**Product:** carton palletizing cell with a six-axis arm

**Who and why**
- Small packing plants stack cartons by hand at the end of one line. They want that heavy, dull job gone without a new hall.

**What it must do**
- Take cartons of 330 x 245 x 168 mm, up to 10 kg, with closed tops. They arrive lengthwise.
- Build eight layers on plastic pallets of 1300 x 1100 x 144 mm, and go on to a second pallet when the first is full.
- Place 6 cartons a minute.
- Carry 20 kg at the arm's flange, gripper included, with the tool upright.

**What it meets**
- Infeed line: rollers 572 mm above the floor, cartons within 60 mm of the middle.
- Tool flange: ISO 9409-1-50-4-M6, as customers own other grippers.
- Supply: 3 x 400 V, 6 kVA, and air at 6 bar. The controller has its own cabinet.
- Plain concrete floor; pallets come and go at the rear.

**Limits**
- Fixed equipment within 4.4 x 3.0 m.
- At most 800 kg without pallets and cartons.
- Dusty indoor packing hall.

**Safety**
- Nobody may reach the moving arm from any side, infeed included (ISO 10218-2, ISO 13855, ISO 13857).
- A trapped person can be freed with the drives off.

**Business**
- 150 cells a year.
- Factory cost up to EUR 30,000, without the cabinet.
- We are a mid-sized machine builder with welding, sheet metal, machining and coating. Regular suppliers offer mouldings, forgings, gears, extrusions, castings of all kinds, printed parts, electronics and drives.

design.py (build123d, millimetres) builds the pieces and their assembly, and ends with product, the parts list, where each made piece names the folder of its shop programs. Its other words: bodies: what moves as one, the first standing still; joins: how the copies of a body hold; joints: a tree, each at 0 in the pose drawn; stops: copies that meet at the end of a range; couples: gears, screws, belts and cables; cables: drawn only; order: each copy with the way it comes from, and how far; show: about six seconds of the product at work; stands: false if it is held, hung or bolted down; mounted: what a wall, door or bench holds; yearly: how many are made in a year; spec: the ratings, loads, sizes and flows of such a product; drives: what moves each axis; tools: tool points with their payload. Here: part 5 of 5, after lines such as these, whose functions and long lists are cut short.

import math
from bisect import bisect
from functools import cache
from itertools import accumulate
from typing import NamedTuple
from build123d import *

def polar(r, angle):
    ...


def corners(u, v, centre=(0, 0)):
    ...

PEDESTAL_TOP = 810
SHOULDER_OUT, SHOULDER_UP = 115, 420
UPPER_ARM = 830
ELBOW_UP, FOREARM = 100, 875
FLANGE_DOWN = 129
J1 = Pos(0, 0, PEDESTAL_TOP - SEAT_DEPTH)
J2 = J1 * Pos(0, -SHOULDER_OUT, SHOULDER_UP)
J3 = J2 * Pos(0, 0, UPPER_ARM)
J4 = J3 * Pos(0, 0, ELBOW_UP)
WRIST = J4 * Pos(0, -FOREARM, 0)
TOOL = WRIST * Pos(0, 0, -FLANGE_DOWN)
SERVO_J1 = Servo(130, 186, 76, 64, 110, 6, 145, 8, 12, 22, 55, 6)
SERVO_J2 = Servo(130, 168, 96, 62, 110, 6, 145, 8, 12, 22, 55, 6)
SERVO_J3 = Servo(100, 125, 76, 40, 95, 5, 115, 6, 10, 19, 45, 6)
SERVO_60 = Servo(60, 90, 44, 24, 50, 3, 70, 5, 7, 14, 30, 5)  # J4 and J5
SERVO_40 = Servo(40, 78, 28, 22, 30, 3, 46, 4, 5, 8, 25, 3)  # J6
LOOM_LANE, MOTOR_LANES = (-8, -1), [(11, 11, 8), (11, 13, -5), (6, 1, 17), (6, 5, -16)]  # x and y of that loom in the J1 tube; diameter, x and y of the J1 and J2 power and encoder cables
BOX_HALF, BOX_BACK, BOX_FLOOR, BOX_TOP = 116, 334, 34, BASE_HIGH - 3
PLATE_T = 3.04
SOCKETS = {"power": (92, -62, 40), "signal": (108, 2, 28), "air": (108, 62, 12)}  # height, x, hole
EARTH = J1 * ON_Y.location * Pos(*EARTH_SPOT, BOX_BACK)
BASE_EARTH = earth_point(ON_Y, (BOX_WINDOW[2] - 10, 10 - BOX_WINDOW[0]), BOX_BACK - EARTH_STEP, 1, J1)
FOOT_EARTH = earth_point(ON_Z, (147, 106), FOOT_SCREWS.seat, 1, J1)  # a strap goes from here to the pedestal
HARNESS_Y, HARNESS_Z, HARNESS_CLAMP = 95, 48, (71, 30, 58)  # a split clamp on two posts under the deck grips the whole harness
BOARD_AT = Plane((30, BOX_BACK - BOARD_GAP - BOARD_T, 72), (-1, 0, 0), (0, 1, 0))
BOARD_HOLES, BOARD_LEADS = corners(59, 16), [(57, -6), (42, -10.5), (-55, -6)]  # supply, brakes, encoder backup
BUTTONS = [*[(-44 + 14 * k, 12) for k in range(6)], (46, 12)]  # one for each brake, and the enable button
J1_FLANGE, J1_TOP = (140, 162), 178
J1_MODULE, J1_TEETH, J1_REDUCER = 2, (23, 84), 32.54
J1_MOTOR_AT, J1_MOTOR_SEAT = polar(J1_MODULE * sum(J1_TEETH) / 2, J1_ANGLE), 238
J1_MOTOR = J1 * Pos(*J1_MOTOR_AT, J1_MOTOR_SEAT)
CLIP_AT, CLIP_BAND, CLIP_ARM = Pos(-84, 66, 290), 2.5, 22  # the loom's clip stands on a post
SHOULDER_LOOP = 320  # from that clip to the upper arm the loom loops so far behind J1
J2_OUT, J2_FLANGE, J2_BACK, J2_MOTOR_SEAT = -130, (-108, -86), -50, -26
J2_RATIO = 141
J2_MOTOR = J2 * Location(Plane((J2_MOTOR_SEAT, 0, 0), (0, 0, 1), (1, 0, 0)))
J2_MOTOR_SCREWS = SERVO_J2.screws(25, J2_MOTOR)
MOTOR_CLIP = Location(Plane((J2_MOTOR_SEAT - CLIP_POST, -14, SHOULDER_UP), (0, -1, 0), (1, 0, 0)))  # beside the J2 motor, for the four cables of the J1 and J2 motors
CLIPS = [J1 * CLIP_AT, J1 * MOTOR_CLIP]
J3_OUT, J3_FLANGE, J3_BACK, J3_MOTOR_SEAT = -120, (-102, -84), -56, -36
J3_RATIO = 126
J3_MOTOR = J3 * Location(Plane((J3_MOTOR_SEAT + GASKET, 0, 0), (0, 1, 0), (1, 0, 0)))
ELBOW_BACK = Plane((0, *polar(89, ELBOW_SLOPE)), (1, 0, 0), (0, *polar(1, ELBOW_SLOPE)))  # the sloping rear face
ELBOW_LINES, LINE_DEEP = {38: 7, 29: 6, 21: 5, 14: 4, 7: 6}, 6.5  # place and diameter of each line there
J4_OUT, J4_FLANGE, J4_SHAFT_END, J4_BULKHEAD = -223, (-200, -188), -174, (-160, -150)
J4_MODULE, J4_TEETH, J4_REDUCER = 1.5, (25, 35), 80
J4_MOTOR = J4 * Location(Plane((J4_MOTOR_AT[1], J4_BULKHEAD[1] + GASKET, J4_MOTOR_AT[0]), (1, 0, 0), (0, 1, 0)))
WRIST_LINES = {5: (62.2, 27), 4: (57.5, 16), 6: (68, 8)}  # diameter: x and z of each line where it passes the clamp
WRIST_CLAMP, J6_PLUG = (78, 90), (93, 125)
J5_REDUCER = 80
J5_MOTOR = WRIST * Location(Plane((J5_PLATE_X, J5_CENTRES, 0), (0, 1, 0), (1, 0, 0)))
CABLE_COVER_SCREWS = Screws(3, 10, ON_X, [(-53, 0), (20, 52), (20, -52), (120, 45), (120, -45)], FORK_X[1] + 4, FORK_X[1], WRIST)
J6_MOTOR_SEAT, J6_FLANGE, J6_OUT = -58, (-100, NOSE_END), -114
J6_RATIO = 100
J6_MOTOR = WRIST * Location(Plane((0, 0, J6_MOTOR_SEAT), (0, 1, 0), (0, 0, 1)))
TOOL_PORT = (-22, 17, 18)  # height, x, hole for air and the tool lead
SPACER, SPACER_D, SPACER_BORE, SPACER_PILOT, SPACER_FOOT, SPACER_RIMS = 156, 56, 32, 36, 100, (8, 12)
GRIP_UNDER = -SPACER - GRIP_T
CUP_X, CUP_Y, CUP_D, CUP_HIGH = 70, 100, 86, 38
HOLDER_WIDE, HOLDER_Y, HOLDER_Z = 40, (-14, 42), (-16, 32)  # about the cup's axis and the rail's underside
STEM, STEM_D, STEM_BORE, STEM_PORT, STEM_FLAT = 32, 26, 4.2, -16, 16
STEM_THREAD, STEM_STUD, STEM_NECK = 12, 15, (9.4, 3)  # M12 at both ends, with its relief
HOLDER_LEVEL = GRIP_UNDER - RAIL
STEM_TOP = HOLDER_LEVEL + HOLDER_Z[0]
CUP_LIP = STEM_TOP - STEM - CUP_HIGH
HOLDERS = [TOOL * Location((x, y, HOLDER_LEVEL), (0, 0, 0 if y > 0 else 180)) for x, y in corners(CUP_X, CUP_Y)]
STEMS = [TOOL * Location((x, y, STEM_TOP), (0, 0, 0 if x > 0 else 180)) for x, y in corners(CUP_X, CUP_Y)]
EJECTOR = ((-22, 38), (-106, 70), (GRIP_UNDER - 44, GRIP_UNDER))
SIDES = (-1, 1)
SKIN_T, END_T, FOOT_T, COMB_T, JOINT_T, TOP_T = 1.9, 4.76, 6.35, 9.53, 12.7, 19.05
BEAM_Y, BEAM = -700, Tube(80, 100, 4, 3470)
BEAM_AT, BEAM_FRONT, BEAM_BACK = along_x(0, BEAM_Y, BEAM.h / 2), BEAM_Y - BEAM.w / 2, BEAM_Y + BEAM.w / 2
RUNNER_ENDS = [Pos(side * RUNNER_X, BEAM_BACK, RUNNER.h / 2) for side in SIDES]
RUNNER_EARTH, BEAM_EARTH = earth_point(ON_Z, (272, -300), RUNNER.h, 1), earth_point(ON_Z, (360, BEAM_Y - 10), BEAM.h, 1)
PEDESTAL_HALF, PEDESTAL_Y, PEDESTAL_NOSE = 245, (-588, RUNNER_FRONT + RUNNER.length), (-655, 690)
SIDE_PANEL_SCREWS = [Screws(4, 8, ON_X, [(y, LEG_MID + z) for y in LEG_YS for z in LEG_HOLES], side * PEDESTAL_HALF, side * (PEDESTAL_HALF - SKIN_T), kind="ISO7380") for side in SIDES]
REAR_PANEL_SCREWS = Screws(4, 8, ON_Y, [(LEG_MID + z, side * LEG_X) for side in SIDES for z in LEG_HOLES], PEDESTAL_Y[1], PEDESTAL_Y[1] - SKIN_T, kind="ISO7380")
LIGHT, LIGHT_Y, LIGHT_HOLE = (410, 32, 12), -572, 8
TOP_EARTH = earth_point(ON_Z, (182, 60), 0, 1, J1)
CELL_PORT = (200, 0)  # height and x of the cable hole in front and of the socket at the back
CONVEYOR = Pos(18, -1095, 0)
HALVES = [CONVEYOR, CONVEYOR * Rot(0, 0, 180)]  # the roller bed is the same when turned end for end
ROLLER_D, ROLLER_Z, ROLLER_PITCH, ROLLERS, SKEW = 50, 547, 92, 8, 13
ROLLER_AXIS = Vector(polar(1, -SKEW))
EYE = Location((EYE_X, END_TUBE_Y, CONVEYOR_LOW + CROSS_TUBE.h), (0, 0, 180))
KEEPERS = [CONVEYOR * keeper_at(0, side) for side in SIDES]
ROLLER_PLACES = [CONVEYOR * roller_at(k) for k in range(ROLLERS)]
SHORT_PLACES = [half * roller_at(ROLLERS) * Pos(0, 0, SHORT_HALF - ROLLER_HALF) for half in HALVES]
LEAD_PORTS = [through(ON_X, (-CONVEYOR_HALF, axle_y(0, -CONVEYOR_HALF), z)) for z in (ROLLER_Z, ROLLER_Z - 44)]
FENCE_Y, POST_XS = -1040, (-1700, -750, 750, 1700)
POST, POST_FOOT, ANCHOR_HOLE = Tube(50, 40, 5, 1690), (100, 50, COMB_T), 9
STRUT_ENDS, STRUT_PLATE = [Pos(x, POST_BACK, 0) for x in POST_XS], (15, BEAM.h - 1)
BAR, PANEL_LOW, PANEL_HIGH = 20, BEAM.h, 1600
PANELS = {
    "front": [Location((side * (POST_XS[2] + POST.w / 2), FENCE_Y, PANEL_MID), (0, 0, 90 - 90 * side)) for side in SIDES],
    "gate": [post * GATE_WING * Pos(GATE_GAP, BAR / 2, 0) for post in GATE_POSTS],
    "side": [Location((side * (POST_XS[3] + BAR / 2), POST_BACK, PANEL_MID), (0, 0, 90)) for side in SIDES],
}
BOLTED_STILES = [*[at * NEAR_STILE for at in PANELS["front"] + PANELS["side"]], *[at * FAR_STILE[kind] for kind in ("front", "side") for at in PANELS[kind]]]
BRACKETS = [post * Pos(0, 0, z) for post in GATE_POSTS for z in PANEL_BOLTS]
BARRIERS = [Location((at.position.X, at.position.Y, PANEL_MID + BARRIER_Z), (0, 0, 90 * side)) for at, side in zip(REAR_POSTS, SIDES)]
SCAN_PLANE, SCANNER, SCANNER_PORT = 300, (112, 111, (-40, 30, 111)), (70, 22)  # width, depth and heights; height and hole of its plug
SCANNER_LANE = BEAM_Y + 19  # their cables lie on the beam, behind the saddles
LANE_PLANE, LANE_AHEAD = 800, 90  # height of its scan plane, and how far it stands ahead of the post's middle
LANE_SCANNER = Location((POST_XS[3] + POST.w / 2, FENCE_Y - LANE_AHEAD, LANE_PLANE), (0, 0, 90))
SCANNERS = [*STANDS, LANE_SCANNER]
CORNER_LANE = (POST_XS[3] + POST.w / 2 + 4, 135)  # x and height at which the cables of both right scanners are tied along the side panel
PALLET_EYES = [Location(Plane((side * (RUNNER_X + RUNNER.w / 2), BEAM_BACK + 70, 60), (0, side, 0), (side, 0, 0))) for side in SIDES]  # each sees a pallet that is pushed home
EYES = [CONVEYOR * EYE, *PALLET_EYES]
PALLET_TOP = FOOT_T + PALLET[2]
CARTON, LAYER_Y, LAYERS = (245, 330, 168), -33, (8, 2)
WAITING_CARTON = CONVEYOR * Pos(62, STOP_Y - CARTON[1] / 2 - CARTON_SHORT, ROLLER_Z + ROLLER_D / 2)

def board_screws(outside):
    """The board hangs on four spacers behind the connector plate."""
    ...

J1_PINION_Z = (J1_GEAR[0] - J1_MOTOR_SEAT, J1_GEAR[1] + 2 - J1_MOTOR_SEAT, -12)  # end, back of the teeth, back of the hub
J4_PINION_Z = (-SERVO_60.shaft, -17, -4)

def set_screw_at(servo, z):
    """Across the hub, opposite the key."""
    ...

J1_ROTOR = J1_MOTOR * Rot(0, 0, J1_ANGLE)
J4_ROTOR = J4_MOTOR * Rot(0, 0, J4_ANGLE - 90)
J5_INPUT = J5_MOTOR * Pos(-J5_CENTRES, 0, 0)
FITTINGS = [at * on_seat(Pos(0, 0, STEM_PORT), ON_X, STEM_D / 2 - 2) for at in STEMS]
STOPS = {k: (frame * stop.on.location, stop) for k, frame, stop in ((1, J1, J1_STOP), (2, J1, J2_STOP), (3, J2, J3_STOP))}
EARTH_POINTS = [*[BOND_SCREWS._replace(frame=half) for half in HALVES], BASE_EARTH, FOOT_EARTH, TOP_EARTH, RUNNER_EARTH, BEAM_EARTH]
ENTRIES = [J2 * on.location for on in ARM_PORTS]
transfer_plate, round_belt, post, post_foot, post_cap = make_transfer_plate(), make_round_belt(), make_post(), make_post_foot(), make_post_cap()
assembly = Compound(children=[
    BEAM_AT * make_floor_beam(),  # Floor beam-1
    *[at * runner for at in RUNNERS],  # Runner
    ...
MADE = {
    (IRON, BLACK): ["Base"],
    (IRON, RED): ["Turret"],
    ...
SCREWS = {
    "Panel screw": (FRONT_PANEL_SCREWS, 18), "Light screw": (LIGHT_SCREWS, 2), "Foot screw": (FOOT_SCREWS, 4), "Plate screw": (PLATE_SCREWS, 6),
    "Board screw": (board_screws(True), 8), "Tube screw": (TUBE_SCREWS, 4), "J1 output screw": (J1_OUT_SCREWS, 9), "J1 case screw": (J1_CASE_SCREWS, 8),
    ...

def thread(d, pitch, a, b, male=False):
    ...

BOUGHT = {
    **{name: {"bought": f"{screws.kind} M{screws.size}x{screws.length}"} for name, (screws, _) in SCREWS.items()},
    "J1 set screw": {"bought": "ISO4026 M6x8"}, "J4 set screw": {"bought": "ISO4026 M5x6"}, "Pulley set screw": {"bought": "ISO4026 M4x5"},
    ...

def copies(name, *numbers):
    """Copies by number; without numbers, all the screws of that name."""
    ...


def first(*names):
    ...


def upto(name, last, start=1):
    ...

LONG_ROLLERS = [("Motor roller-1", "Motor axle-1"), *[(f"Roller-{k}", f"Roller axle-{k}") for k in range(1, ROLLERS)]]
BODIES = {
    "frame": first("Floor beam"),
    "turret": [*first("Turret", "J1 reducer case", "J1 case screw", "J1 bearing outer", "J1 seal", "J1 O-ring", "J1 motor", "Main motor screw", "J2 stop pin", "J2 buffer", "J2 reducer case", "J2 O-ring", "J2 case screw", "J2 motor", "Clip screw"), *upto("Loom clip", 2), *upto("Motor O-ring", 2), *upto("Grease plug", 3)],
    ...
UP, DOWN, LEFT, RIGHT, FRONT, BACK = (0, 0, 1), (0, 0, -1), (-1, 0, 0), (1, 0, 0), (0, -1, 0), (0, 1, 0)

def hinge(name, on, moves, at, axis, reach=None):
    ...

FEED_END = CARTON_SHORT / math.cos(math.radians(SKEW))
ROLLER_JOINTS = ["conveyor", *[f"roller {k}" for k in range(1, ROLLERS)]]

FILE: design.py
# The ranges are the arm's own. The stop pins of J1 to J3 lie a few degrees beyond both ends, and are renewed after a crash; in this cell the controller keeps J2 under 120, clear of the pedestal.
JOINTS = [
    hinge("j1", "frame", "turret", J1 * Pos(0, 0, J1_FLANGE[0]), UP, (-165, 165)),
    hinge("j2", "turret", "upper arm", J2 * Pos(J2_FLANGE[0], 0, 0), RIGHT, (-90, 135)),
    hinge("j3", "upper arm", "elbow", J3 * Pos(J3_FLANGE[0], 0, 0), RIGHT, (-115, 80)),
    hinge("j4", "elbow", "forearm", J4 * Pos(0, J4_FLANGE[0], 0), FRONT, (-180, 180)),
    hinge("j5", "forearm", "hand", WRIST, RIGHT, (-215, 35)),
    hinge("j6", "hand", "tool", WRIST * Pos(0, 0, J6_FLANGE[0]), UP, (-360, 360)),
    hinge("j1 gear", "turret", "j1 gear", J1 * Pos(0, 0, J1_TOP), UP),
    hinge("j1 rotor", "turret", "j1 rotor", J1_MOTOR, UP),
    hinge("j2 rotor", "turret", "j2 rotor", J2_MOTOR, RIGHT),
    hinge("j3 rotor", "elbow", "j3 rotor", J3_MOTOR, RIGHT),
    hinge("j4 gear", "elbow", "j4 gear", J4 * Pos(0, J4_FLANGE[1], 0), FRONT),
    hinge("j4 rotor", "elbow", "j4 rotor", J4_MOTOR, FRONT),
    hinge("j5 pulley", "forearm", "j5 pulley", J5_INPUT, RIGHT),
    hinge("j5 rotor", "forearm", "j5 rotor", J5_MOTOR, RIGHT),
    hinge("j6 rotor", "hand", "j6 rotor", J6_MOTOR, UP),
    *[hinge(name, "frame", f"roller {k}", at, -ROLLER_AXIS) for k, (name, at) in enumerate(zip(ROLLER_JOINTS, ROLLER_PLACES))],
    *[hinge(f"short roller {k}", "frame", f"short roller {k}", at, -ROLLER_AXIS) for k, at in enumerate(SHORT_PLACES, 1)],
    {"name": "feed", "type": "slide", "on": "frame", "moves": "carton", "at": WAITING_CARTON.position, "axis": (*polar(1, 90 - SKEW), 0), "range": (-400, FEED_END), "loose": True},  # the rollers carry it by friction, and then along the stop strip into the corner
]


def reducer(follows, drive, ratio, name):
    return {"follows": follows, "drive": drive, "ratio": ratio, "between": [f"{name} input-1", f"{name} output-1"], "unit": True}


COUPLES = [
    reducer("j1 gear", "j1", -J1_REDUCER, "J1 reducer"),
    {"follows": "j1 rotor", "drive": "j1 gear", "ratio": -J1_TEETH[1] / J1_TEETH[0], "between": ["J1 pinion-1", "Centre gear-1"]},
    reducer("j2 rotor", "j2", J2_RATIO, "J2 reducer"),
    reducer("j3 rotor", "j3", -J3_RATIO, "J3 reducer"),
    reducer("j4 gear", "j4", -J4_REDUCER, "J4 reducer"),
    {"follows": "j4 rotor", "drive": "j4 gear", "ratio": -J4_TEETH[1] / J4_TEETH[0], "between": ["J4 pinion-1", "J4 wheel-1"]},
    reducer("j5 pulley", "j5", -J5_REDUCER, "J5 reducer"),
    {"follows": "j5 rotor", "drive": "j5 pulley", "between": ["Pulley-1", "Plain pulley-1"], "belt": "Timing belt-1"},
    reducer("j6 rotor", "j6", -J6_RATIO, "J6 gearbox"),
    *[{"follows": ROLLER_JOINTS[k], "drive": ROLLER_JOINTS[k - 1], "between": [LONG_ROLLERS[k][0], LONG_ROLLERS[k - 1][0]], "belt": f"Round belt-{k}"} for k in range(1, ROLLERS)],
]

# Torque at the joint: the motor's, times the ratio, times 0.8 (cycloidal) or 0.7 (strain wave), and no more than the reducer is rated for.
# The 20 kg payload holds for the upright tool of a palletizer. With the tool level, its centre may lie 330 from the wrist's centre; on this gripper that is a carton of 10 kg.
# At full reach J2 takes 0.35 s or more to its full speed, which keeps the moment on the J1 reducer under its 1764 Nm; an emergency stop stays under its 3528 Nm.
DRIVES = [
    {"joint": joint, "by": by, "rated": rated, "peak": peak, "speed": speed, "brake": joint != "conveyor"}
    for joint, by, rated, peak, speed in (
        ("j1", ["J1 motor-1", "J1 rotor-1"], 490, 1225, 150),
        ("j2", ["J2 motor-1", "J2 rotor-1"], 1000, 2500, 120),
        ("j3", ["J3 motor-1", "J3 rotor-1"], 412, 1029, 200),
        ("j4", ["Wrist motor-1", "Wrist rotor-1"], 82, 178, 260),
        ("j5", ["Wrist motor-2", "Wrist rotor-2"], 69, 178, 330),
        ("j6", ["J6 motor-1", "J6 rotor-1"], 22, 60, 360),
        ("conveyor", ["Motor axle-1", "Motor roller-1"], 3, 6, 570),
    )
]

# The pieces of each fence panel: near stile, far stile, rails, mesh
FENCE_PANELS = {
    f"{kind} panel {k}": (near, far, *copies(f"{kind.capitalize()} rail", 2 * k - 1, 2 * k), f"{kind.capitalize()} mesh-{k}")
    for k in (1, 2)
    for kind, near, far in (("front", f"Post stile-{k}", f"Post stile-{k + 4}"), ("gate", f"Gate stile-{k}", f"Gate stile-{k + 2}"), ("side", f"Post stile-{k + 2}", f"Post stile-{k + 6}"))
}


def joins(how, piece, *others):
    return [[other, piece, how] for other in others]


JOINS = [
    *joins("weld", "Floor beam-1", *upto("Post strut", 4), *upto("Conveyor strut", 2), *upto("Saddle", 2), *upto("Pallet skid", 4), *upto("Pallet guide", 4)),
    *[[f"{a}-{k}", f"{b}-{k}", "weld"] for a, b, count in (("Runner plate", "Runner", 2), ("Strut plate", "Post strut", 4), ("Pallet guide", "Pallet skid", 4)) for k in range(1, count + 1)],
    *[[f"Pallet-{(k + 1) // 2}", f"Pallet skid-{k}", "rests"] for k in range(1, 5)],
    *[[f"Pedestal leg-{k}", f"Runner-{(k + 2) // 3}", "weld"] for k in range(1, 7)],
    *[[f"Anchor plate-{k}", f"Runner-{2 - k % 2}", "weld"] for k in range(1, 5)],
    *joins("weld", "Pedestal top-1", *upto("Pedestal leg", 6)),
    *joins("press", "Pedestal top-1", *upto("Foot dowel", 2)),
    *[join for k in (1, 2) for join in (
        *joins("weld", f"Low tube-{k}", f"Side tube-{k}", *upto("Cross tube", 3), *copies("Conveyor leg", 2 * k - 1, 2 * k), "Front end-1", "Rear end-1"),
        *joins("weld", f"Side tube-{k}", f"Long comb-{k}", "Front end-1", "Rear end-1"),
        *joins("rests", f"Long comb-{k}", *[axle for _, axle in LONG_ROLLERS[1:]], f"Short axle-{k}"),
        [f"Short axle-{k}", f"Short comb-{k}", "rests"],
        [f"Rear foot-{k}", f"Rear post-{k}", "weld"], [f"Post cap-{k + 4}", f"Rear post-{k}", "press"],
        *joins("weld", f"Gate stile-{k}", *copies("Gate bracket", 2 * k - 1, 2 * k)),
        *joins("press", f"Transfer plate-{k}", *copies("Clinch nut", 2 * k - 1, 2 * k)),
    )],
    ["Short comb-1", "Front end-1", "weld"], ["Short comb-2", "Rear end-1", "weld"],
    *[join for k in range(1, 5) for join in ([f"Leg foot-{k}", f"Conveyor leg-{k}", "weld"], [f"Post foot-{k}", f"Post-{k}", "weld"], [f"Post cap-{k}", f"Post-{k}", "press"])],
    *[join for near, far, low, top, mesh in FENCE_PANELS.values() for join in (*joins("weld", low, near, far, mesh), *joins("weld", top, near, far, mesh), *joins("weld", mesh, near, far))],
    ["J1 bearing inner-1", "Centre gear-1", "press"], ["J4 bearing inner-1", "Forearm tube-1", "glue"], ["J5 bearing inner-1", "Trunnion-1", "press"],
    ["J1 seal-1", "Turret-1", "press"], ["J4 seal-1", "J4 reducer input-1", "press"], *joins("snap", "Connector plate-1", *upto("Button boot", len(BUTTONS))),
    ["Collar dowel-1", "Wrist fork-1", "press"], ["Spacer dowel-1", "Tool adapter-1", "press"], *joins("press", "Tool spacer-1", "Spacer dowel-2", "Plate dowel-1"),
    ["Elbow clamp-1", "Elbow housing-1", "glue"], ["Wrist clamp-1", "Wrist fork-1", "glue"],
    ["Grommet-1", "Front panel-1", "snap"], ["Tool dowel-1", "Tool flange-1", "press"], ["Cable guide-1", "Elbow housing-1", "glue"],
    *joins("press", "Cable tube-1", *upto("Tube bush", 2)), ["Tool bush-1", "Tilting body-1", "glue"], ["Lead bush-1", "Side tube-1", "press"],
    *[join for k, link in enumerate(first("Base", "Turret", "Upper arm"), 1) for join in ([f"J{k} stop pin-1", link, "press"], [f"J{k} buffer-1", f"J{k} stop pin-1", "press"])],
    *[[upper, lower, "rests"] for k, (name, count) in enumerate(zip(("Brown layer", "White layer"), LAYERS), 1) for lower, upper in zip([f"Pallet-{k}", *upto(name, count)], upto(name, count))],
]


def put(what, way=None, travel=80):
    return {"put": [what] if isinstance(what, str) else what, **({"from": way, "travel": travel} if way is not None else {})}


def drive_in(name, *numbers, screws=None, sunk=0):
    """A step for screws that all point one way."""
    screws = screws or SCREWS[name][0]
    return put(copies(name, *numbers), Plane(screws.frame * screws.on.location).z_dir * -screws.way, screws.length + sunk + 2)


def drive_beside(name, numbers, aside, sunk=0):
    """A step for screws that are brought in from the side."""
    screws = SCREWS[name][0]
    return {"put": copies(name, *numbers), "path": [Plane(screws.frame * screws.on.location).z_dir * -screws.way * (screws.length + sunk + 2), Vector(aside) * 200]}


def drive_each(name, frames, sunk=0):
    screws = SCREWS[name][0]
    count = len(screws.spots)
    return [drive_in(name, *range(k * count + 1, (k + 1) * count + 1), screws=screws._replace(frame=frame), sunk=sunk) for k, frame in enumerate(frames)]


def group(name, *steps):
    return {"group": name, "steps": list(steps)}


def whole(name):
    return first(f"{name} case", f"{name} output", f"{name} input")


def normal(at):
    return Plane(at).z_dir


def panel_group(name, at):
    near, far, low, top, mesh = FENCE_PANELS[name]
    along, up, k = Plane(at).x_dir, normal(at), int(name[-1])
    fittings = {"front": [], "side": [], "gate": [put(copies("Gate bracket", 2 * k - 1, 2 * k), -Plane(at).y_dir)]}
    return group(name, put(low), put(near, -along), put(far, along), put(mesh, Plane(at).y_dir), put(top, up), *fittings[name.split()[0]])


def fit_stop(k):
    return [put(f"J{k} {part}-1", normal(STOPS[k][0])) for part in ("stop pin", "buffer")]


def fit_earth(*points):
    """Steps for the washer and the screw of some earth points."""
    numbers = [k for k, screws in enumerate(EARTH_POINTS, 1) if any(screws is point for point in points)]
    screws = [drive_in("Bond screw", k, screws=EARTH_POINTS[k - 1]) for k in numbers]
    return [step for k, screw in zip(numbers, screws) for step in (put(f"Bond washer-{k}", screw["from"], 12), screw)]


ORDER = [
    put("Floor beam-1"), put(upto("Post strut", 4) + upto("Conveyor strut", 2), FRONT), put(upto("Strut plate", 4), FRONT), put(upto("Saddle", 2) + upto("Pallet skid", 4), UP, 120), put(upto("Pallet guide", 4), UP),
    group("pedestal", put("Pedestal top-1"), put(upto("Pedestal leg", 6), DOWN), put(upto("Runner", 2), DOWN), put(upto("Anchor plate", 2), FRONT, 260), put(upto("Anchor plate", 4, 3), BACK, 260),
          put(upto("Runner plate", 2), FRONT), put(upto("Foot dowel", 2), UP), put("Photo-eye-2", LEFT), put("Photo-eye-3", RIGHT), *drive_each("Eye screw", EYES)[1:]),
    put("@pedestal", BACK), *drive_each("Runner screw", RUNNER_ENDS, sunk=BEAM.w),
    put("Front panel-1", FRONT, 120), put("Grommet-1", FRONT, 20), drive_in("Panel screw", 1, 2), put("Light bar-1", UP), drive_in("Light screw"),
    group("rear panel", put("Rear panel-1"), put("Signal socket-2", BACK), put("Signal socket nut-2", FRONT)),
    put("@rear panel", BACK), drive_in("Panel screw", *range(3, 7), screws=REAR_PANEL_SCREWS),
    put("Side panel-1", LEFT), drive_in("Panel screw", *range(7, 13), screws=SIDE_PANEL_SCREWS[0]), put("Side panel-2", RIGHT), drive_in("Panel screw", *range(13, 19), screws=SIDE_PANEL_SCREWS[1]), *fit_earth(RUNNER_EARTH, BEAM_EARTH),

    group("j1 reducer", put(whole("J1 reducer")), put("Centre gear-1", UP), drive_in("Centre gear screw"), put(first("J1 bearing inner", "J1 bearing outer"), UP), put("J1 O-ring-1", UP)),
    group("j1 motor", put(first("J1 motor", "J1 rotor")), put("J1 pinion-1", DOWN), put("J1 set screw-1", normal(J1_ROTOR * set_screw_at(SERVO_J1, J1_PINION_Z).location), 20)),
    group("connectors", put("Connector plate-1"), put(first("Power socket", "Signal socket", "Air union", "Earth screw"), BACK), put("Earth washer-1", FRONT), put(first("Power socket nut", "Signal socket nut", "Air union nut", "Earth nut"), FRONT),
          put(upto("Button boot", len(BUTTONS)), BACK, 10), put(upto("Board spacer", 4), FRONT), drive_in("Board screw", 5, 6, 7, 8), put("Brake board-1", FRONT), drive_in("Board screw", 1, 2, 3, 4, screws=board_screws(False))),
    group("base", put("Base-1"), put("Deck O-ring-1", DOWN, 100), put("Output O-ring-1", UP), *fit_stop(1), put("Grease plug-9", RIGHT, 40), *fit_earth(BASE_EARTH)),
    group("waist", put("Turret-1"), *fit_stop(2), put("J1 seal-1", DOWN, 90), put("@j1 reducer", DOWN, 90), drive_in("J1 case screw"), put("@base", DOWN), drive_in("J1 output screw"),
          put("Cable tube-1", DOWN, 250), drive_in("Tube screw"), put("Tube bush-1", UP, 20), put("Tube bush-2", DOWN, 100), put("Harness clamp-1", DOWN, 100), drive_in("Clamp screw"), put("@connectors", BACK), drive_in("Plate screw")),
    put("@waist", UP), drive_in("Foot screw"), *fit_earth(FOOT_EARTH, TOP_EARTH),
    put(upto("Grease plug", 2), UP, 20), put("Loom clip-1", UP), put("Loom clip-2", RIGHT), *drive_each("Clip screw", CLIPS), put("Motor O-ring-1", UP), put("@j1 motor", UP), drive_in("Main motor screw", 1, 2, 3, 4),
    put("J2 O-ring-1", LEFT), put(whole("J2 reducer"), LEFT), drive_in("J2 case screw"), put("Grease plug-3", RIGHT, 20),
    put("Motor O-ring-2", RIGHT), put(first("J2 motor", "J2 rotor"), RIGHT, 120), drive_in("Main motor screw", 5, 6, 7, 8, screws=J2_MOTOR_SCREWS),
    group("upper arm", put("Upper arm-1"), *fit_stop(3), put(first("J2 output O-ring", "J3 output O-ring"), RIGHT), put(copies("Grease plug", 4, 5), LEFT), put(upto("Arm bush", 2), BACK, 20), *drive_each("Entry screw", ENTRIES)),
    put("@upper arm", LEFT), put(upto("J2 washer", 9), LEFT), drive_in("J2 output screw"),

    group("j3 motor", put(first("J3 motor", "J3 rotor")), put("J3 gasket-1", LEFT)),
    group("j4 motor", put(first("Wrist motor", "Wrist rotor")), put("J4 gasket-1", FRONT), put("J4 pinion-1", FRONT), put("J4 set screw-1", normal(J4_ROTOR * set_screw_at(SERVO_60, J4_PINION_Z).location), 20)),
    group("j4 reducer", put(whole("J4 reducer")), put("J4 seal-1", FRONT, 20), put("J4 wheel-1", BACK), drive_in("J4 wheel screw")),
    group("j4 housing", put("J4 housing-1"), put("@j4 reducer", BACK), drive_in("J4 case screw"), put("J4 O-ring-1", BACK)),
    group("forearm", put("Forearm tube-1"), put(first("J4 bearing inner", "J4 bearing outer"), BACK, 400)),
    group("elbow", put("Elbow housing-1"), put("J3 O-ring-1", LEFT), put(whole("J3 reducer"), LEFT), drive_in("J3 case screw"), put("@j3 motor", RIGHT, 180), drive_in("J3 motor screw"),
          put("Grease plug-7", RIGHT, 20), put(copies("Grease plug", 6, 8), DOWN, 20), put("Cable guide-1", FRONT), put("@j4 housing", FRONT), drive_in("J4 housing screw"),
          put("@forearm", FRONT, 400), put(upto("J4 washer", 8), FRONT, 30), drive_in("J4 output screw"), put("@j4 motor", BACK, 260), drive_in("J4 motor screw"), put("Elbow clamp-1", ELBOW_BACK.z_dir, 20), put("Elbow cover-1", ELBOW_BACK.z_dir), drive_in("Elbow cover screw")),
    put("@elbow", RIGHT), put(upto("J3 washer", 9), LEFT), drive_in("J3 output screw"),

    group("j5 motor", put(["Wrist motor-2", "Wrist rotor-2"]), put("J5 motor plate-1", LEFT), drive_in("J5 motor screw"), put("Pulley-1", LEFT), put("Pulley set screw-1", FRONT, 20)),
    group("j6 drive", put(whole("J6 gearbox")), put(first("J6 motor", "J6 rotor"), UP), drive_in("J6 motor screw")),
    group("trunnion", put("Trunnion-1"), put(first("J5 bearing inner", "J5 bearing outer"), LEFT)),
    group("wrist", put("Wrist fork-1"), put("Collar dowel-1", BACK, 20), put("Tilting body-1", FRONT, 140), put(whole("J5 reducer"), LEFT), drive_in("J5 case screw"),
          put(upto("J5 washer", 8), RIGHT, 100), drive_in("J5 output screw", sunk=80), put("@trunnion", RIGHT), drive_in("Trunnion screw"),
          put("@j6 drive", DOWN, 150), drive_in("J6 case screw"), put("J6 cap-1", DOWN), drive_in("Cap screw"), put("Tool flange-1", DOWN), drive_in("Flange screw"),
          put("Tool bush-1", BACK, 20), put("Plain pulley-1", LEFT), put("Pulley set screw-2", FRONT, 20), put("@j5 motor", LEFT, 150), {"put": ["Timing belt-1"], "in_place": "wound"}, drive_in("J5 plate screw"),
          put("Belt cover-1", LEFT), drive_in("Wrist cover screw", *range(1, 8)), put(first("Wrist clamp", "J6 plug"), RIGHT), put("Cable cover-1", RIGHT), drive_in("Wrist cover screw", *range(8, 13), screws=CABLE_COVER_SCREWS)),
    put("@wrist", FRONT), *[step for numbers, aside in (((1, 2, 7, 8), UP), ((3, 4, 5, 6), DOWN)) for step in (put(copies("Collar washer", *numbers), aside), drive_beside("Collar screw", numbers, aside))],

    put("Tool dowel-1", DOWN), put("Tool adapter-1", DOWN), drive_in("Adapter screw"), put("Spacer dowel-1", DOWN), put("Tool spacer-1", DOWN), drive_in("Spacer screw", sunk=SPACER), put(["Spacer dowel-2", "Plate dowel-1"], DOWN),
    put("Gripper plate-1", DOWN), drive_in("Gripper screw"), put("Ejector-1", DOWN), drive_in("Ejector screw"),
    put(upto("Rail", 2), DOWN), put(upto("Rail washer", 4), UP, 10), drive_in("Rail screw"), put(upto("Cup holder", 4), DOWN), *drive_each("Holder screw", HOLDERS),
    put(upto("Cup stem", 4), DOWN), put(upto("Cup", 4), DOWN), put(copies("Fitting", 1, 2), LEFT), put(copies("Fitting", 3, 4), RIGHT),

    *[group(f"transfer {k}", put(f"Transfer plate-{k}"), put(copies("Clinch nut", 2 * k - 1, 2 * k), way, 10)) for k, way in ((1, BACK), (2, FRONT))],
    group("conveyor", put("Low tube-1"), put(upto("Cross tube", 3), RIGHT), put("Low tube-2", RIGHT), put(upto("Side tube", 2), UP), put(upto("Long comb", 2), UP),
          put("Front end-1", FRONT), put("Rear end-1", BACK), put(upto("Short comb", 2), UP), put(upto("Conveyor leg", 4), DOWN), put(upto("Leg foot", 4), DOWN),
          put("Lead bush-1", RIGHT, 20), put("Photo-eye-1", UP), drive_each("Eye screw", EYES)[0],
          put(upto("Tie washer", 3), LEFT, 10), drive_in("Tie screw"), *fit_earth(*EARTH_POINTS[:2]),
          *[put(list(roller), UP) for roller in LONG_ROLLERS], *[put([f"Short roller-{k}", f"Short axle-{k}"], UP) for k in (1, 2)],
          {"put": upto("Round belt", ROLLERS - 1), "in_place": "wound"}, put(upto("Axle keeper", 2), UP), *drive_each("Keeper screw", KEEPERS), put("@transfer 1", UP), put("@transfer 2", UP), *drive_each("Transfer screw", HALVES), put("Stop strip-1", UP), drive_in("Strip screw"),
          put(first("Left cover", "Right cover"), UP), *drive_each("Cover screw", HALVES)),
    put("@conveyor", UP), drive_beside("Leg screw", range(1, 5), LEFT), drive_beside("Leg screw", range(5, 9), RIGHT),

    *[step for k in range(1, 5) for step in (group(f"post {k}", put(f"Post-{k}"), put(f"Post foot-{k}", DOWN), put(f"Post cap-{k}", UP)), put(f"@post {k}", FRONT))],
    *drive_each("Strut screw", STRUT_ENDS),
    *[step for kind, way in (("front", FRONT), ("side", BACK)) for k, at in enumerate(PANELS[kind], 1) for step in (panel_group(f"{kind} panel {k}", at), put(f"@{kind} panel {k}", way))],
    *[step for k in (1, 2) for step in (group(f"rear post {k}", put(f"Rear post-{k}"), put(f"Rear foot-{k}", DOWN), put(f"Post cap-{k + 4}", UP)), put(f"@rear post {k}", BACK))],
    *drive_each("Stile screw", BOLTED_STILES, sunk=BAR),
    *[step for k, at in enumerate(PANELS["gate"], 1) for step in (panel_group(f"gate panel {k}", at), put(f"@gate panel {k}", Plane(at).x_dir, 80))],
    *drive_each("Bracket screw", BRACKETS),
    put("Light barrier-1", RIGHT), put("Light barrier-2", LEFT), *drive_each("Barrier screw", BARRIERS),
    put(upto("Scanner stand", 2), UP), put("Scanner bracket-1", RIGHT), drive_in("Post screw"),
    *[put(f"Safety scanner-{k}", Plane(at).y_dir) for k, at in enumerate(SCANNERS, 1)], *drive_each("Scanner screw", SCANNERS),

    put(upto("Pallet", 2), BACK, 1400), *[put(layer, UP) for layer in upto("Brown layer", LAYERS[0]) + upto("White layer", LAYERS[1])], put("Carton-2", UP), put("Carton-1", DOWN),
]


def posed(out, height, swing, twist=0):
    """Joint values that put the wrist's centre so far out and so high, with the tool upright."""
    ahead, up, fore = out - SHOULDER_OUT, height - J2.position.Z, math.hypot(FOREARM, ELBOW_UP)
    far = math.hypot(ahead, up)
    lean = math.degrees(math.atan2(ahead, up) - math.acos((UPPER_ARM**2 + far**2 - fore**2) / (2 * UPPER_ARM * far)))
    bend = 90 + math.degrees(math.atan2(ELBOW_UP, FOREARM) - math.acos((UPPER_ARM**2 + fore**2 - far**2) / (2 * UPPER_ARM * fore)))
    return {"j1": swing, "j2": round(lean, 1), "j3": round(bend, 1), "j5": round(-lean - bend, 1), "j6": round(twist - swing, 1)}


HANGS = FLANGE_DOWN - CUP_LIP + CARTON[2]  # from the wrist's centre to the carton's underside
SET_DOWN = PALLET_TOP + LAYERS[1] * CARTON[2] + HANGS + 3
SHOW = [
    {"move": {**posed(1000, 1900, 45, 0), "j4": 25, "conveyor": -600, "feed": -260}, "seconds": 1},
    {"move": {**posed(1100, SET_DOWN + 300, 90, 90), "j4": 0}, "seconds": 1.2},
    {"move": posed(1100, SET_DOWN, 90, 90), "seconds": 0.8},
    {"move": {**posed(1000, 1950, 60, 0), "conveyor": 0, "feed": 0}, "seconds": 1.2},
    {"move": posed(1000, 2160, -85, -90), "seconds": 1.6},
    {"move": {"j1": 0, "j2": 0, "j3": 0, "j5": 0, "j6": 0}, "seconds": 1.2},
]


def via(body, frame, *points):
    return [(body, (frame * Pos(*point)).position) for point in points]


def beside(path, *offset):
    """The corners of a strand that lies beside a path, offset at its start."""
    points, shift = [point for _, point in path], Vector(offset)
    ways = [(b - a).normalized() for a, b in zip(points, points[1:])]
    out = []
    for (body, point), before, after in zip(path, ways[:1] + ways, ways + ways[-1:]):
        shift -= before * (shift.dot(before + after) / before.dot(before + after))
        out.append((body, point + shift))
    return out


def cable(d, path, bend=0, finish="black rubber"):
    """A cable along a path whose corners are rounded."""
    points = [point for _, point in path]
    ways = [(b - a).normalized() for a, b in zip(points, points[1:])]
    stations = [[path[0][0], points[0], ways[0]]]
    for (body, corner), before, after in zip(path[1:], ways, ways[1:]):
        run = (bend or 3.3 * d) * math.tan(math.radians(before.get_angle(after)) / 2)
        stations += [[body, corner - before * run, before], [body, corner + after * run, after]] if run > 0.5 else [[body, corner, after]]
    return {"d": d, "finish": finish, "through": [*stations, [path[-1][0], points[-1], ways[-1]]]}


def from_socket(name, dx, dz, run=40):
    z, x, _ = SOCKETS[name]
    return via("frame", J1, *[(x + dx, BOX_BACK + PLATE_T - 22 - k * run, z + dz) for k in (0, 1)])


def up_the_tube(x, y, top):
    """Through the base's clamp and up the J1 tube."""
    return via("frame", J1, (x, 150, HARNESS_Z + y), (x, y, HARNESS_Z + y)) + via("turret", J1, (x, y, top))


def motor_cable(k, pins, across, top, onward):
    """A cable of the J1 or J2 motor, which rises through the clip beside the J2 motor; across is its place in that clip."""
    (d, x, y), (u, v, z) = MOTOR_LANES[k], MOTOR_CLIP.position + across
    return cable(d, from_socket(*pins) + up_the_tube(x, y, z - 90) + via("turret", J1, (u, v, z - 25), (u, v, top)) + onward)


def to_plug(body, motor, servo, k, run):
    x, y, z = servo.plugs[k]
    return via(body, motor, (x + run, y, z), (x, y, z))


def behind_plug(k, radius, run):
    """The J2 motor's plugs are angled to the rear."""
    x, _, z = SERVO_J2.plugs[k]
    return via("turret", J2_MOTOR, (x - 9, -run, z), (x - 9, -radius, z))


def through_port(k, *stations):
    return via("upper arm", ENTRIES[k], *[(0, 0, at) for at in stations])


# The ways of the harness. It is held by the base's clamp, the turret's two clips, both ports of the upper arm, the elbow's notch and the wrist's clamp, so no twist reaches a plug. Between these its
# torsion-rated lines lie loose and greased, twist over 380 or more in J1 and 800 in J4, and hang in loops behind the shoulder and the elbow, long enough for the whole of J2 and J3
ARM_WAY = [
    *up_the_tube(*LOOM_LANE, CLIP_AT.position.Z), *via("turret", J1 * CLIP_AT, (0, -50, 0), (0, 44, 0)), *via("turret", J1, (-58, SHOULDER_LOOP, 330)),
    *via("upper arm", J2, (-58, SHOULDER_OUT + SHOULDER_LOOP, 140)), *through_port(0, 86, -114), *through_port(1, -76, 50), *via("upper arm", J2, (-85, 146, 660)),
    *via("elbow", J3, (-55, 215, -120), (-25, 215, -60)),
]
CELL_WAY = via("frame", Pos(CELL_PORT[1], 0, CELL_PORT[0]), (0, PEDESTAL_Y[1] - 22, 0), (0, BEAM_BACK - 14, 0))
HARNESS_BEND, HOSE = 30, "blue plastic"


def up_the_arm(socket, dx, dz):
    return from_socket(*socket) + beside(ARM_WAY, dx, 0, dz)


def under_cover(x, end=-35):
    return via("elbow", J3 * ELBOW_BACK.location, (x, 75, -LINE_DEEP), (x, end, -LINE_DEEP))


def through_forearm(x, dx, dz):
    """From under the elbow cover through the hollow J4."""
    return [*under_cover(x), *via("elbow", J4, (x, -60, dz - 14), (dx, -125, dz), (dx, J4_SHAFT_END, dz)), *via("forearm", J4, (dx, -520, dz))]


def into_cheek(d, x):
    """Over the J5 motor to the right cheek."""
    lane, level = WRIST_LINES[d]
    return via("forearm", WRIST, (x, 250, 35), (x, 187 + x / 2, 36.5), (34, 152 + 1.2 * x, 34), (lane, 140 + x / 2, level))


def round_trunnion(d, z):
    """Through the clamp, once round under the cover and in at the trunnion. As J5 turns, this loop winds up like a clock spring."""
    lane, level = WRIST_LINES[d]
    loop = [(WRIST_CLAMP[0] - 12, level), (15, -38), (-15, -38), (-38, -16), (-38, 11), (-15, 33), (37.5, 33), (37.5, z), (0, z)]
    return [*via("forearm", WRIST, *[(lane, *spot) for spot in loop]), *via("hand", WRIST, (23.5, 0, z))]


def at_j6_plug(k):
    lane, level = WRIST_LINES[5]
    return via("forearm", WRIST, (lane, J6_PLUG[k], level))


def to_ejector(x, z, dx):
    """Out of the tilting body to the gripper."""
    height, across, _ = TOOL_PORT
    return [*via("hand", WRIST, (23.5, 27, z), (across + dx, 47, height + 0.4 * dx), (across + dx, 86, height + 0.4 * dx), (30 + dx, 86, -150)),
            *via("tool", TOOL, (58 + dx, 150, -80), (x + 30, 150, GRIP_UNDER - 22), (x, 110, GRIP_UNDER - 22), (x, EJECTOR[1][1], GRIP_UNDER - 22))]


def cup_hose(x, y):
    side, fore, low = math.copysign(1, x), math.copysign(1, y), STEM_TOP + STEM_PORT
    inner = EJECTOR[0][x > 0]
    return cable(6, via("tool", TOOL, (x + side * (STEM_D / 2 + 2), y, low), (x + side * 62, y, low), (x + side * 62, fore * 58, HOLDER_LEVEL - 8), (inner, fore * 58, HOLDER_LEVEL - 8)))


def motor_lead():
    """Up under the conveyor, and round inside the side tube to the motor roller's axle."""
    top, low = (CONVEYOR * on.location for on in LEAD_PORTS)
    return [*via("frame", low, (-30, -170, 50), (-30, -70, 50), (0, 0, 50), (0, 0, -24)), *via("frame", top, (0, 0, -24), (0, 0, 2))]


def barrier_cable(at, side):
    """Along the side panel, and round the rear post's inner face."""
    start, low = (at * Pos(0, POST.w / 2 + 11, -36)).position, BEAM.h + 3
    lane = start.X + 25 * side
    return cable(4, [*beside(CELL_WAY, 8 * side, 0, -4), *via("frame", Location(), (8 * side, BEAM_BACK - 14, low), (lane, BEAM_BACK - 14, low), (lane, start.Y - 80, low), (start.X, start.Y - 35, low), (start.X, start.Y, low), tuple(start))])


def to_corner(up):
    """From the beam out through the right side panel, so far above the lowest cable."""
    x, z = CORNER_LANE
    return (1620, SCANNER_LANE, BEAM.h + 3 + up), (1670, SCANNER_LANE, z + up), (x, SCANNER_LANE, z + up), (x, FENCE_Y, z + up)


def scanner_cable(at, dx, dz, *way):
    """Along the beam, and by the points of way to the plug."""
    return cable(6, [*beside(CELL_WAY, dx, 0, dz)[:1], *via("frame", Location(), (dx, SCANNER_LANE, CELL_PORT[0] + dz), (dx, *way[0][1:]), *way), *via("frame", at, (0, -50, SCANNER_PORT[0]), (0, -12, SCANNER_PORT[0]))])


def at_earth(screws, *points):
    """Points about the ring lug under an earth screw's head."""
    return via("frame", screws.frame * screws.on.location * Pos(*screws.spots[0], screws.seat - screws.way), *points)


def earth_lead(path):
    return cable(3, path, 9, "green plastic")


def pallet_eye_cable(at, side):
    (x, y, z), low = (at * Pos(0, 7, 8)).position, BEAM.h + 8
    return cable(4, [*beside(CELL_WAY, 3 * side, 0, -8), *via("frame", Location(), (3 * side, BEAM_BACK - 14, low), (x, BEAM_BACK - 14, low), (x, y, low), (x, y, z))])

# Electrics. The controller stands in a cabinet of its own and is left out; it takes 3 x 400 V, 6 kVA, through a main switch and 16 A fuses.
# Rails, all from the controller: one servo drive for each motor (400 V; J4 to J6 230 V); 24 V 6 A for the brakes; 24 V 6 A for the conveyor, valve, lamp
#   and sensors; 5 V 1.5 A for the encoders, which a 3.6 V lithium cell on the brake board backs up; air at 6 bar.
# Power socket (25 A a pole):
#   J1 motor, 2 kW, 4.6 A (14 A peak) and its brake, 0.9 A: drive 1, 11 mm cable 4 x 1.5 + 2 x 0.5 mm2
#   J2 motor, 3 kW, 6.8 A (20 A peak) and its brake, 0.9 A: drive 2, 11 mm cable 4 x 1.5 + 2 x 0.5 mm2
#   J3 motor, 1.5 kW, 3.5 A (11 A peak) and its brake, 0.7 A: drive 3, 9 mm cable 4 x 0.75 + 2 x 0.34 mm2
#   J4 and J5 motors, 400 W, 2.6 A (8 A peak), brakes 0.3 A, encoders: drives 4 and 5, 7 and 6 mm hybrid cables with 0.5 mm2 phases
#   J6 motor, 100 W, 1 A (3 A peak), brake 0.3 A, encoder: drive 6, 5 mm hybrid cable with 0.25 mm2 phases; the motor's own lead ends in a plug under the cable cover
#   brake board: 24 V only through the cabinet's key switch 'release brakes', which the safety relay watches and which locks the drives out; 4 A fuse, 4 mm lead.
#     A brake opens only while its own button and the enable button are both held, 4 mm lead; a diode in each channel keeps the controller's brake voltage off the board's bus and the key switch.
#     Each coil is clamped at 50 V, so that it closes at its rated speed
#   protective earth: 2.5 mm2 to the earth screw in the base casting, and a core in each motor cable. Leads of 2.5 mm2 go on to the connector plate, from the base's foot to the pedestal,
#     from the pedestal to the floor beam, and from there to the conveyor. The fence, with only 24 V on it, is bonded by its screws, whose seats and threads are masked
# Signal socket on the base: encoders of J1, J2 and J3, 6 mm cables; ejector valve (output) and vacuum switch (input), 4 mm cable; cell of the brake board, 4 mm lead
#   The encoder pairs of J4 to J6 branch off their hybrid cables to this socket; each cable is drawn to the power socket only
# Signal socket on the pedestal: motor roller, 1.8 A (4 A peak), from its driver card, 5 mm cable; carton eye and both pallet eyes (inputs), light bar (output) and both
#   light barriers (safety inputs), 4 mm cables; the three safety scanners, 0.3 A each (a pair of safety inputs each), 6 mm cables
# The two low scanners guard the open rear, 300 above the floor. To ISO 13855 their fields reach 1600 x 0.5 s + 1200 - 0.4 x 300 = 1880 along every way in: so far behind the pallets,
#   round the rear post of each side fence and out from its mesh, since a hand fits through and the arm may come close to it. Safe axis monitoring keeps arm and carton inside the fence, behind the gate panels' tips and ahead of the pallets' rear edge.
#   No partition parts the bays, so the arm stands still while a pallet is changed. It goes on to the second pallet when the first is full, and the full one is fetched at any time before
#   that is full too. The light barrier counts anyone who goes in, and holds the arm until the reset button is pressed; this is on the cabinet, outside the fields and in view of both bays.
# Two fields guard the infeed, and both reach 2050 out from the gate panels' tips (ISO 13855). The right front scanner's covers the floor before the whole front fence, and so the way to the
#   lane, to the slots beside the conveyor and to the room under it; the left rear scanner's field runs on along the left side to join it. The lane scanner's covers conveyor and infeed line,
#   228 above the rollers, and finds anyone who walks, crawls or rides on them. Cartons pass under it, so it is never muted. Either field, once broken, holds arm and rollers until the reset.
# The stop buttons on cabinet and pendant, and a broken field or barrier, give a stop of category 1: the drives brake the arm, the brakes close, and then two safety contactors
#   cut all drives and the brakes' supply. The vacuum stays on.
CABLES = [
    motor_cable(0, ("power", 10, 8), (5.5, 0, 0), 468, via("turret", J1, (190, -14, 468), (190, J1_MOTOR_AT[1], 379)) + to_plug("turret", J1_MOTOR, SERVO_J1, 0, 0)[1:]),
    motor_cable(1, ("power", 12, -5), (-5.5, 0, 0), 506, behind_plug(0, 21, 101)),
    motor_cable(2, ("signal", 2, 7), (0, 8.5, 0), 466, via("turret", J1, (135, 17, 466)) + to_plug("turret", J1_MOTOR, SERVO_J1, 1, 31)),
    motor_cable(3, ("signal", 5, -6), (0, -8.5, 0), 493, behind_plug(1, 15, 92.5)),
    cable(9, up_the_arm(("power", 0, 0), 0, 0) + to_plug("elbow", J3_MOTOR, SERVO_J3, 0, 90), HARNESS_BEND),
    cable(6, up_the_arm(("signal", -4, -6), 4.2, 7.2) + to_plug("elbow", J3_MOTOR, SERVO_J3, 1, 80), HARNESS_BEND),
    cable(7, up_the_arm(("power", -9, -8), 8.3, 0) + under_cover(38, -45) + to_plug("elbow", J4_MOTOR, SERVO_60, 0, 50), 24),
    cable(6, up_the_arm(("power", -12, 2), 4.2, -7.2) + through_forearm(29, 3.5, -3.5) + to_plug("forearm", J5_MOTOR, SERVO_60, 0, 50), 24),
    cable(5, up_the_arm(("power", -5, 11), -4.2, -7.2) + through_forearm(21, 3.5, 3.5) + into_cheek(5, 14) + at_j6_plug(1), 16),
    cable(5, at_j6_plug(0) + round_trunnion(5, 2) + via("hand", WRIST, (23.5, 38, 2)) + to_plug("hand", J6_MOTOR, SERVO_40, 0, 20), 16),
    cable(4, up_the_arm(("signal", -6, 3), -4.2, 7.2) + through_forearm(14, -3.5, 3.5) + into_cheek(4, 7) + round_trunnion(4, -3.5) + to_ejector(20, -3.5, 3.5), 18),
    cable(6, up_the_arm(("air", 0, 0), -8.3, 0) + through_forearm(7, -3.5, -3.5) + into_cheek(6, 0) + round_trunnion(6, -9.5) + to_ejector(0, -9.5, -2.5), 18.5, HOSE),
    *[cup_hose(x, y) for x, y in corners(CUP_X, CUP_Y)],
    *[cable(4, via("frame", J1 * BOARD_AT.location, (*spot, -9), (*spot, -30)) + from_socket(*pins, 22)[::-1]) for spot, pins in zip(BOARD_LEADS, (("power", -3, -14), ("power", 4, -13), ("signal", 9, 1)))],
    earth_lead(from_socket("power", -13, 9, 20) + at_earth(BASE_EARTH, (2, 22, -31), (2, 22, 0), (0, 5, 0))),
    earth_lead(at_earth(BASE_EARTH, (-5, 0, 0), (-28, -2, 0), (-32, -2, -80)) + via("frame", EARTH, (0, 0, -87), (0, 0, -7))),
    earth_lead(at_earth(FOOT_EARTH, (5, 0, 1), (22, 0, 10)) + at_earth(TOP_EARTH, (0, 40, 1), (0, 5, 0))),
    earth_lead(at_earth(RUNNER_EARTH, (0, -5, 0), (0, -330, 0), (0, -355, 16)) + at_earth(BEAM_EARTH, (-88, 20, 16), (-60, 0, 0), (-5, 0, 0))),
    earth_lead(at_earth(BEAM_EARTH, (0, -5, 0), (0, -90, 0), (-19, -90, 300)) + at_earth(EARTH_POINTS[1], (0, -98, -1), (0, -5, 0))),
    cable(5, CELL_WAY[:1] + via("frame", Location(), (0, -738, CELL_PORT[0]), (0, -738, 333)) + motor_lead()),
    cable(4, beside(CELL_WAY, -7, 0, 6)[:1] + via("frame", Location(), (-7, -730, CELL_PORT[0] + 6)) + via("frame", CONVEYOR * EYE, (0, 40, -196), (0, 40, 8), (0, 7, 8))),
    scanner_cable(SCANNERS[0], -8.5, 1, (-1696, SCANNER_LANE, BEAM.h + 3), (-1696, 700, BEAM.h + 3), *[(x, y, CORNER_LANE[1]) for x, y in ((-1696, 780), (-1755, 780), (-1755, 875))]),  # out through the mesh, ahead of the rear post
    scanner_cable(SCANNERS[1], -1, 8.5, *to_corner(0), (CORNER_LANE[0], -1100, 3), (1755, -1315, 3)),
    scanner_cable(LANE_SCANNER, 7, 5, *to_corner(8), (CORNER_LANE[0], FENCE_Y, LANE_PLANE - 60)),
    *[pallet_eye_cable(at, side) for at, side in zip(PALLET_EYES, SIDES)],
    cable(4, beside(CELL_WAY, 5, 0, 10.5)[:1] + via("frame", Location(), (5, LIGHT_Y, CELL_PORT[0] + 10.5), (0, LIGHT_Y, PEDESTAL_TOP + SKIN_T))),
    *[barrier_cable(at, side) for at, side in zip(BARRIERS, SIDES)],
]

PIECES = {name: {"folder": name.lower().replace(" ", "_"), "material": material, "finish": finish} for (material, finish), names in MADE.items() for name in names}
PIECES["Cup stem"]["threads"] = [thread(12, 1.75, shoulder + way * STEM_NECK[1], shoulder + way * STEM_STUD, True) for shoulder, way in ((0, 1), (-STEM, -1))]
PIECES["Cup holder"]["threads"] = [thread(12, 1.75, HOLDER_Z[0], 0)]

product = {
    "name": "Carton palletizing cell with a six-axis arm",
    "yearly": 150,
    "pieces": PIECES | BOUGHT,
    "bodies": BODIES,
    "joins": JOINS,
    "joints": JOINTS,
    "couples": COUPLES,
    "drives": DRIVES,
    "stops": [{"joint": "feed", "at": FEED_END, "between": ["Carton-2", "Stop strip-1"]}],
    "tools": [{"on": "Tool flange-1", "at": TOOL.position, "payload_kg": 20}],
    "cables": CABLES,
    "order": ORDER,
    "show": SHOW,
    "stands": False,
    "mounted": [*upto("Runner", 2), *upto("Post foot", 4), *upto("Rear foot", 2), *upto("Scanner stand", 2)],  # by the site's floor anchors
    "spec": {
        "grams": 663000,
        "mates": [["Tool flange-1", "PCD 50"]],
        "volts": 400,
        "watts": 6000,
        # The cups are drawn down to 0.8 bar below the air round them, which "bar" can only give as a pressure
        "flows": [{"of": "air", "bar": 0.8, "in": (stem * Pos(0, 0, 2 - STEM - STEM_STUD)).position, "out": (fitting * Pos(0, 0, 8)).position, "bore": 2} for stem, fitting in zip(STEMS, FITTINGS)],
    },
}
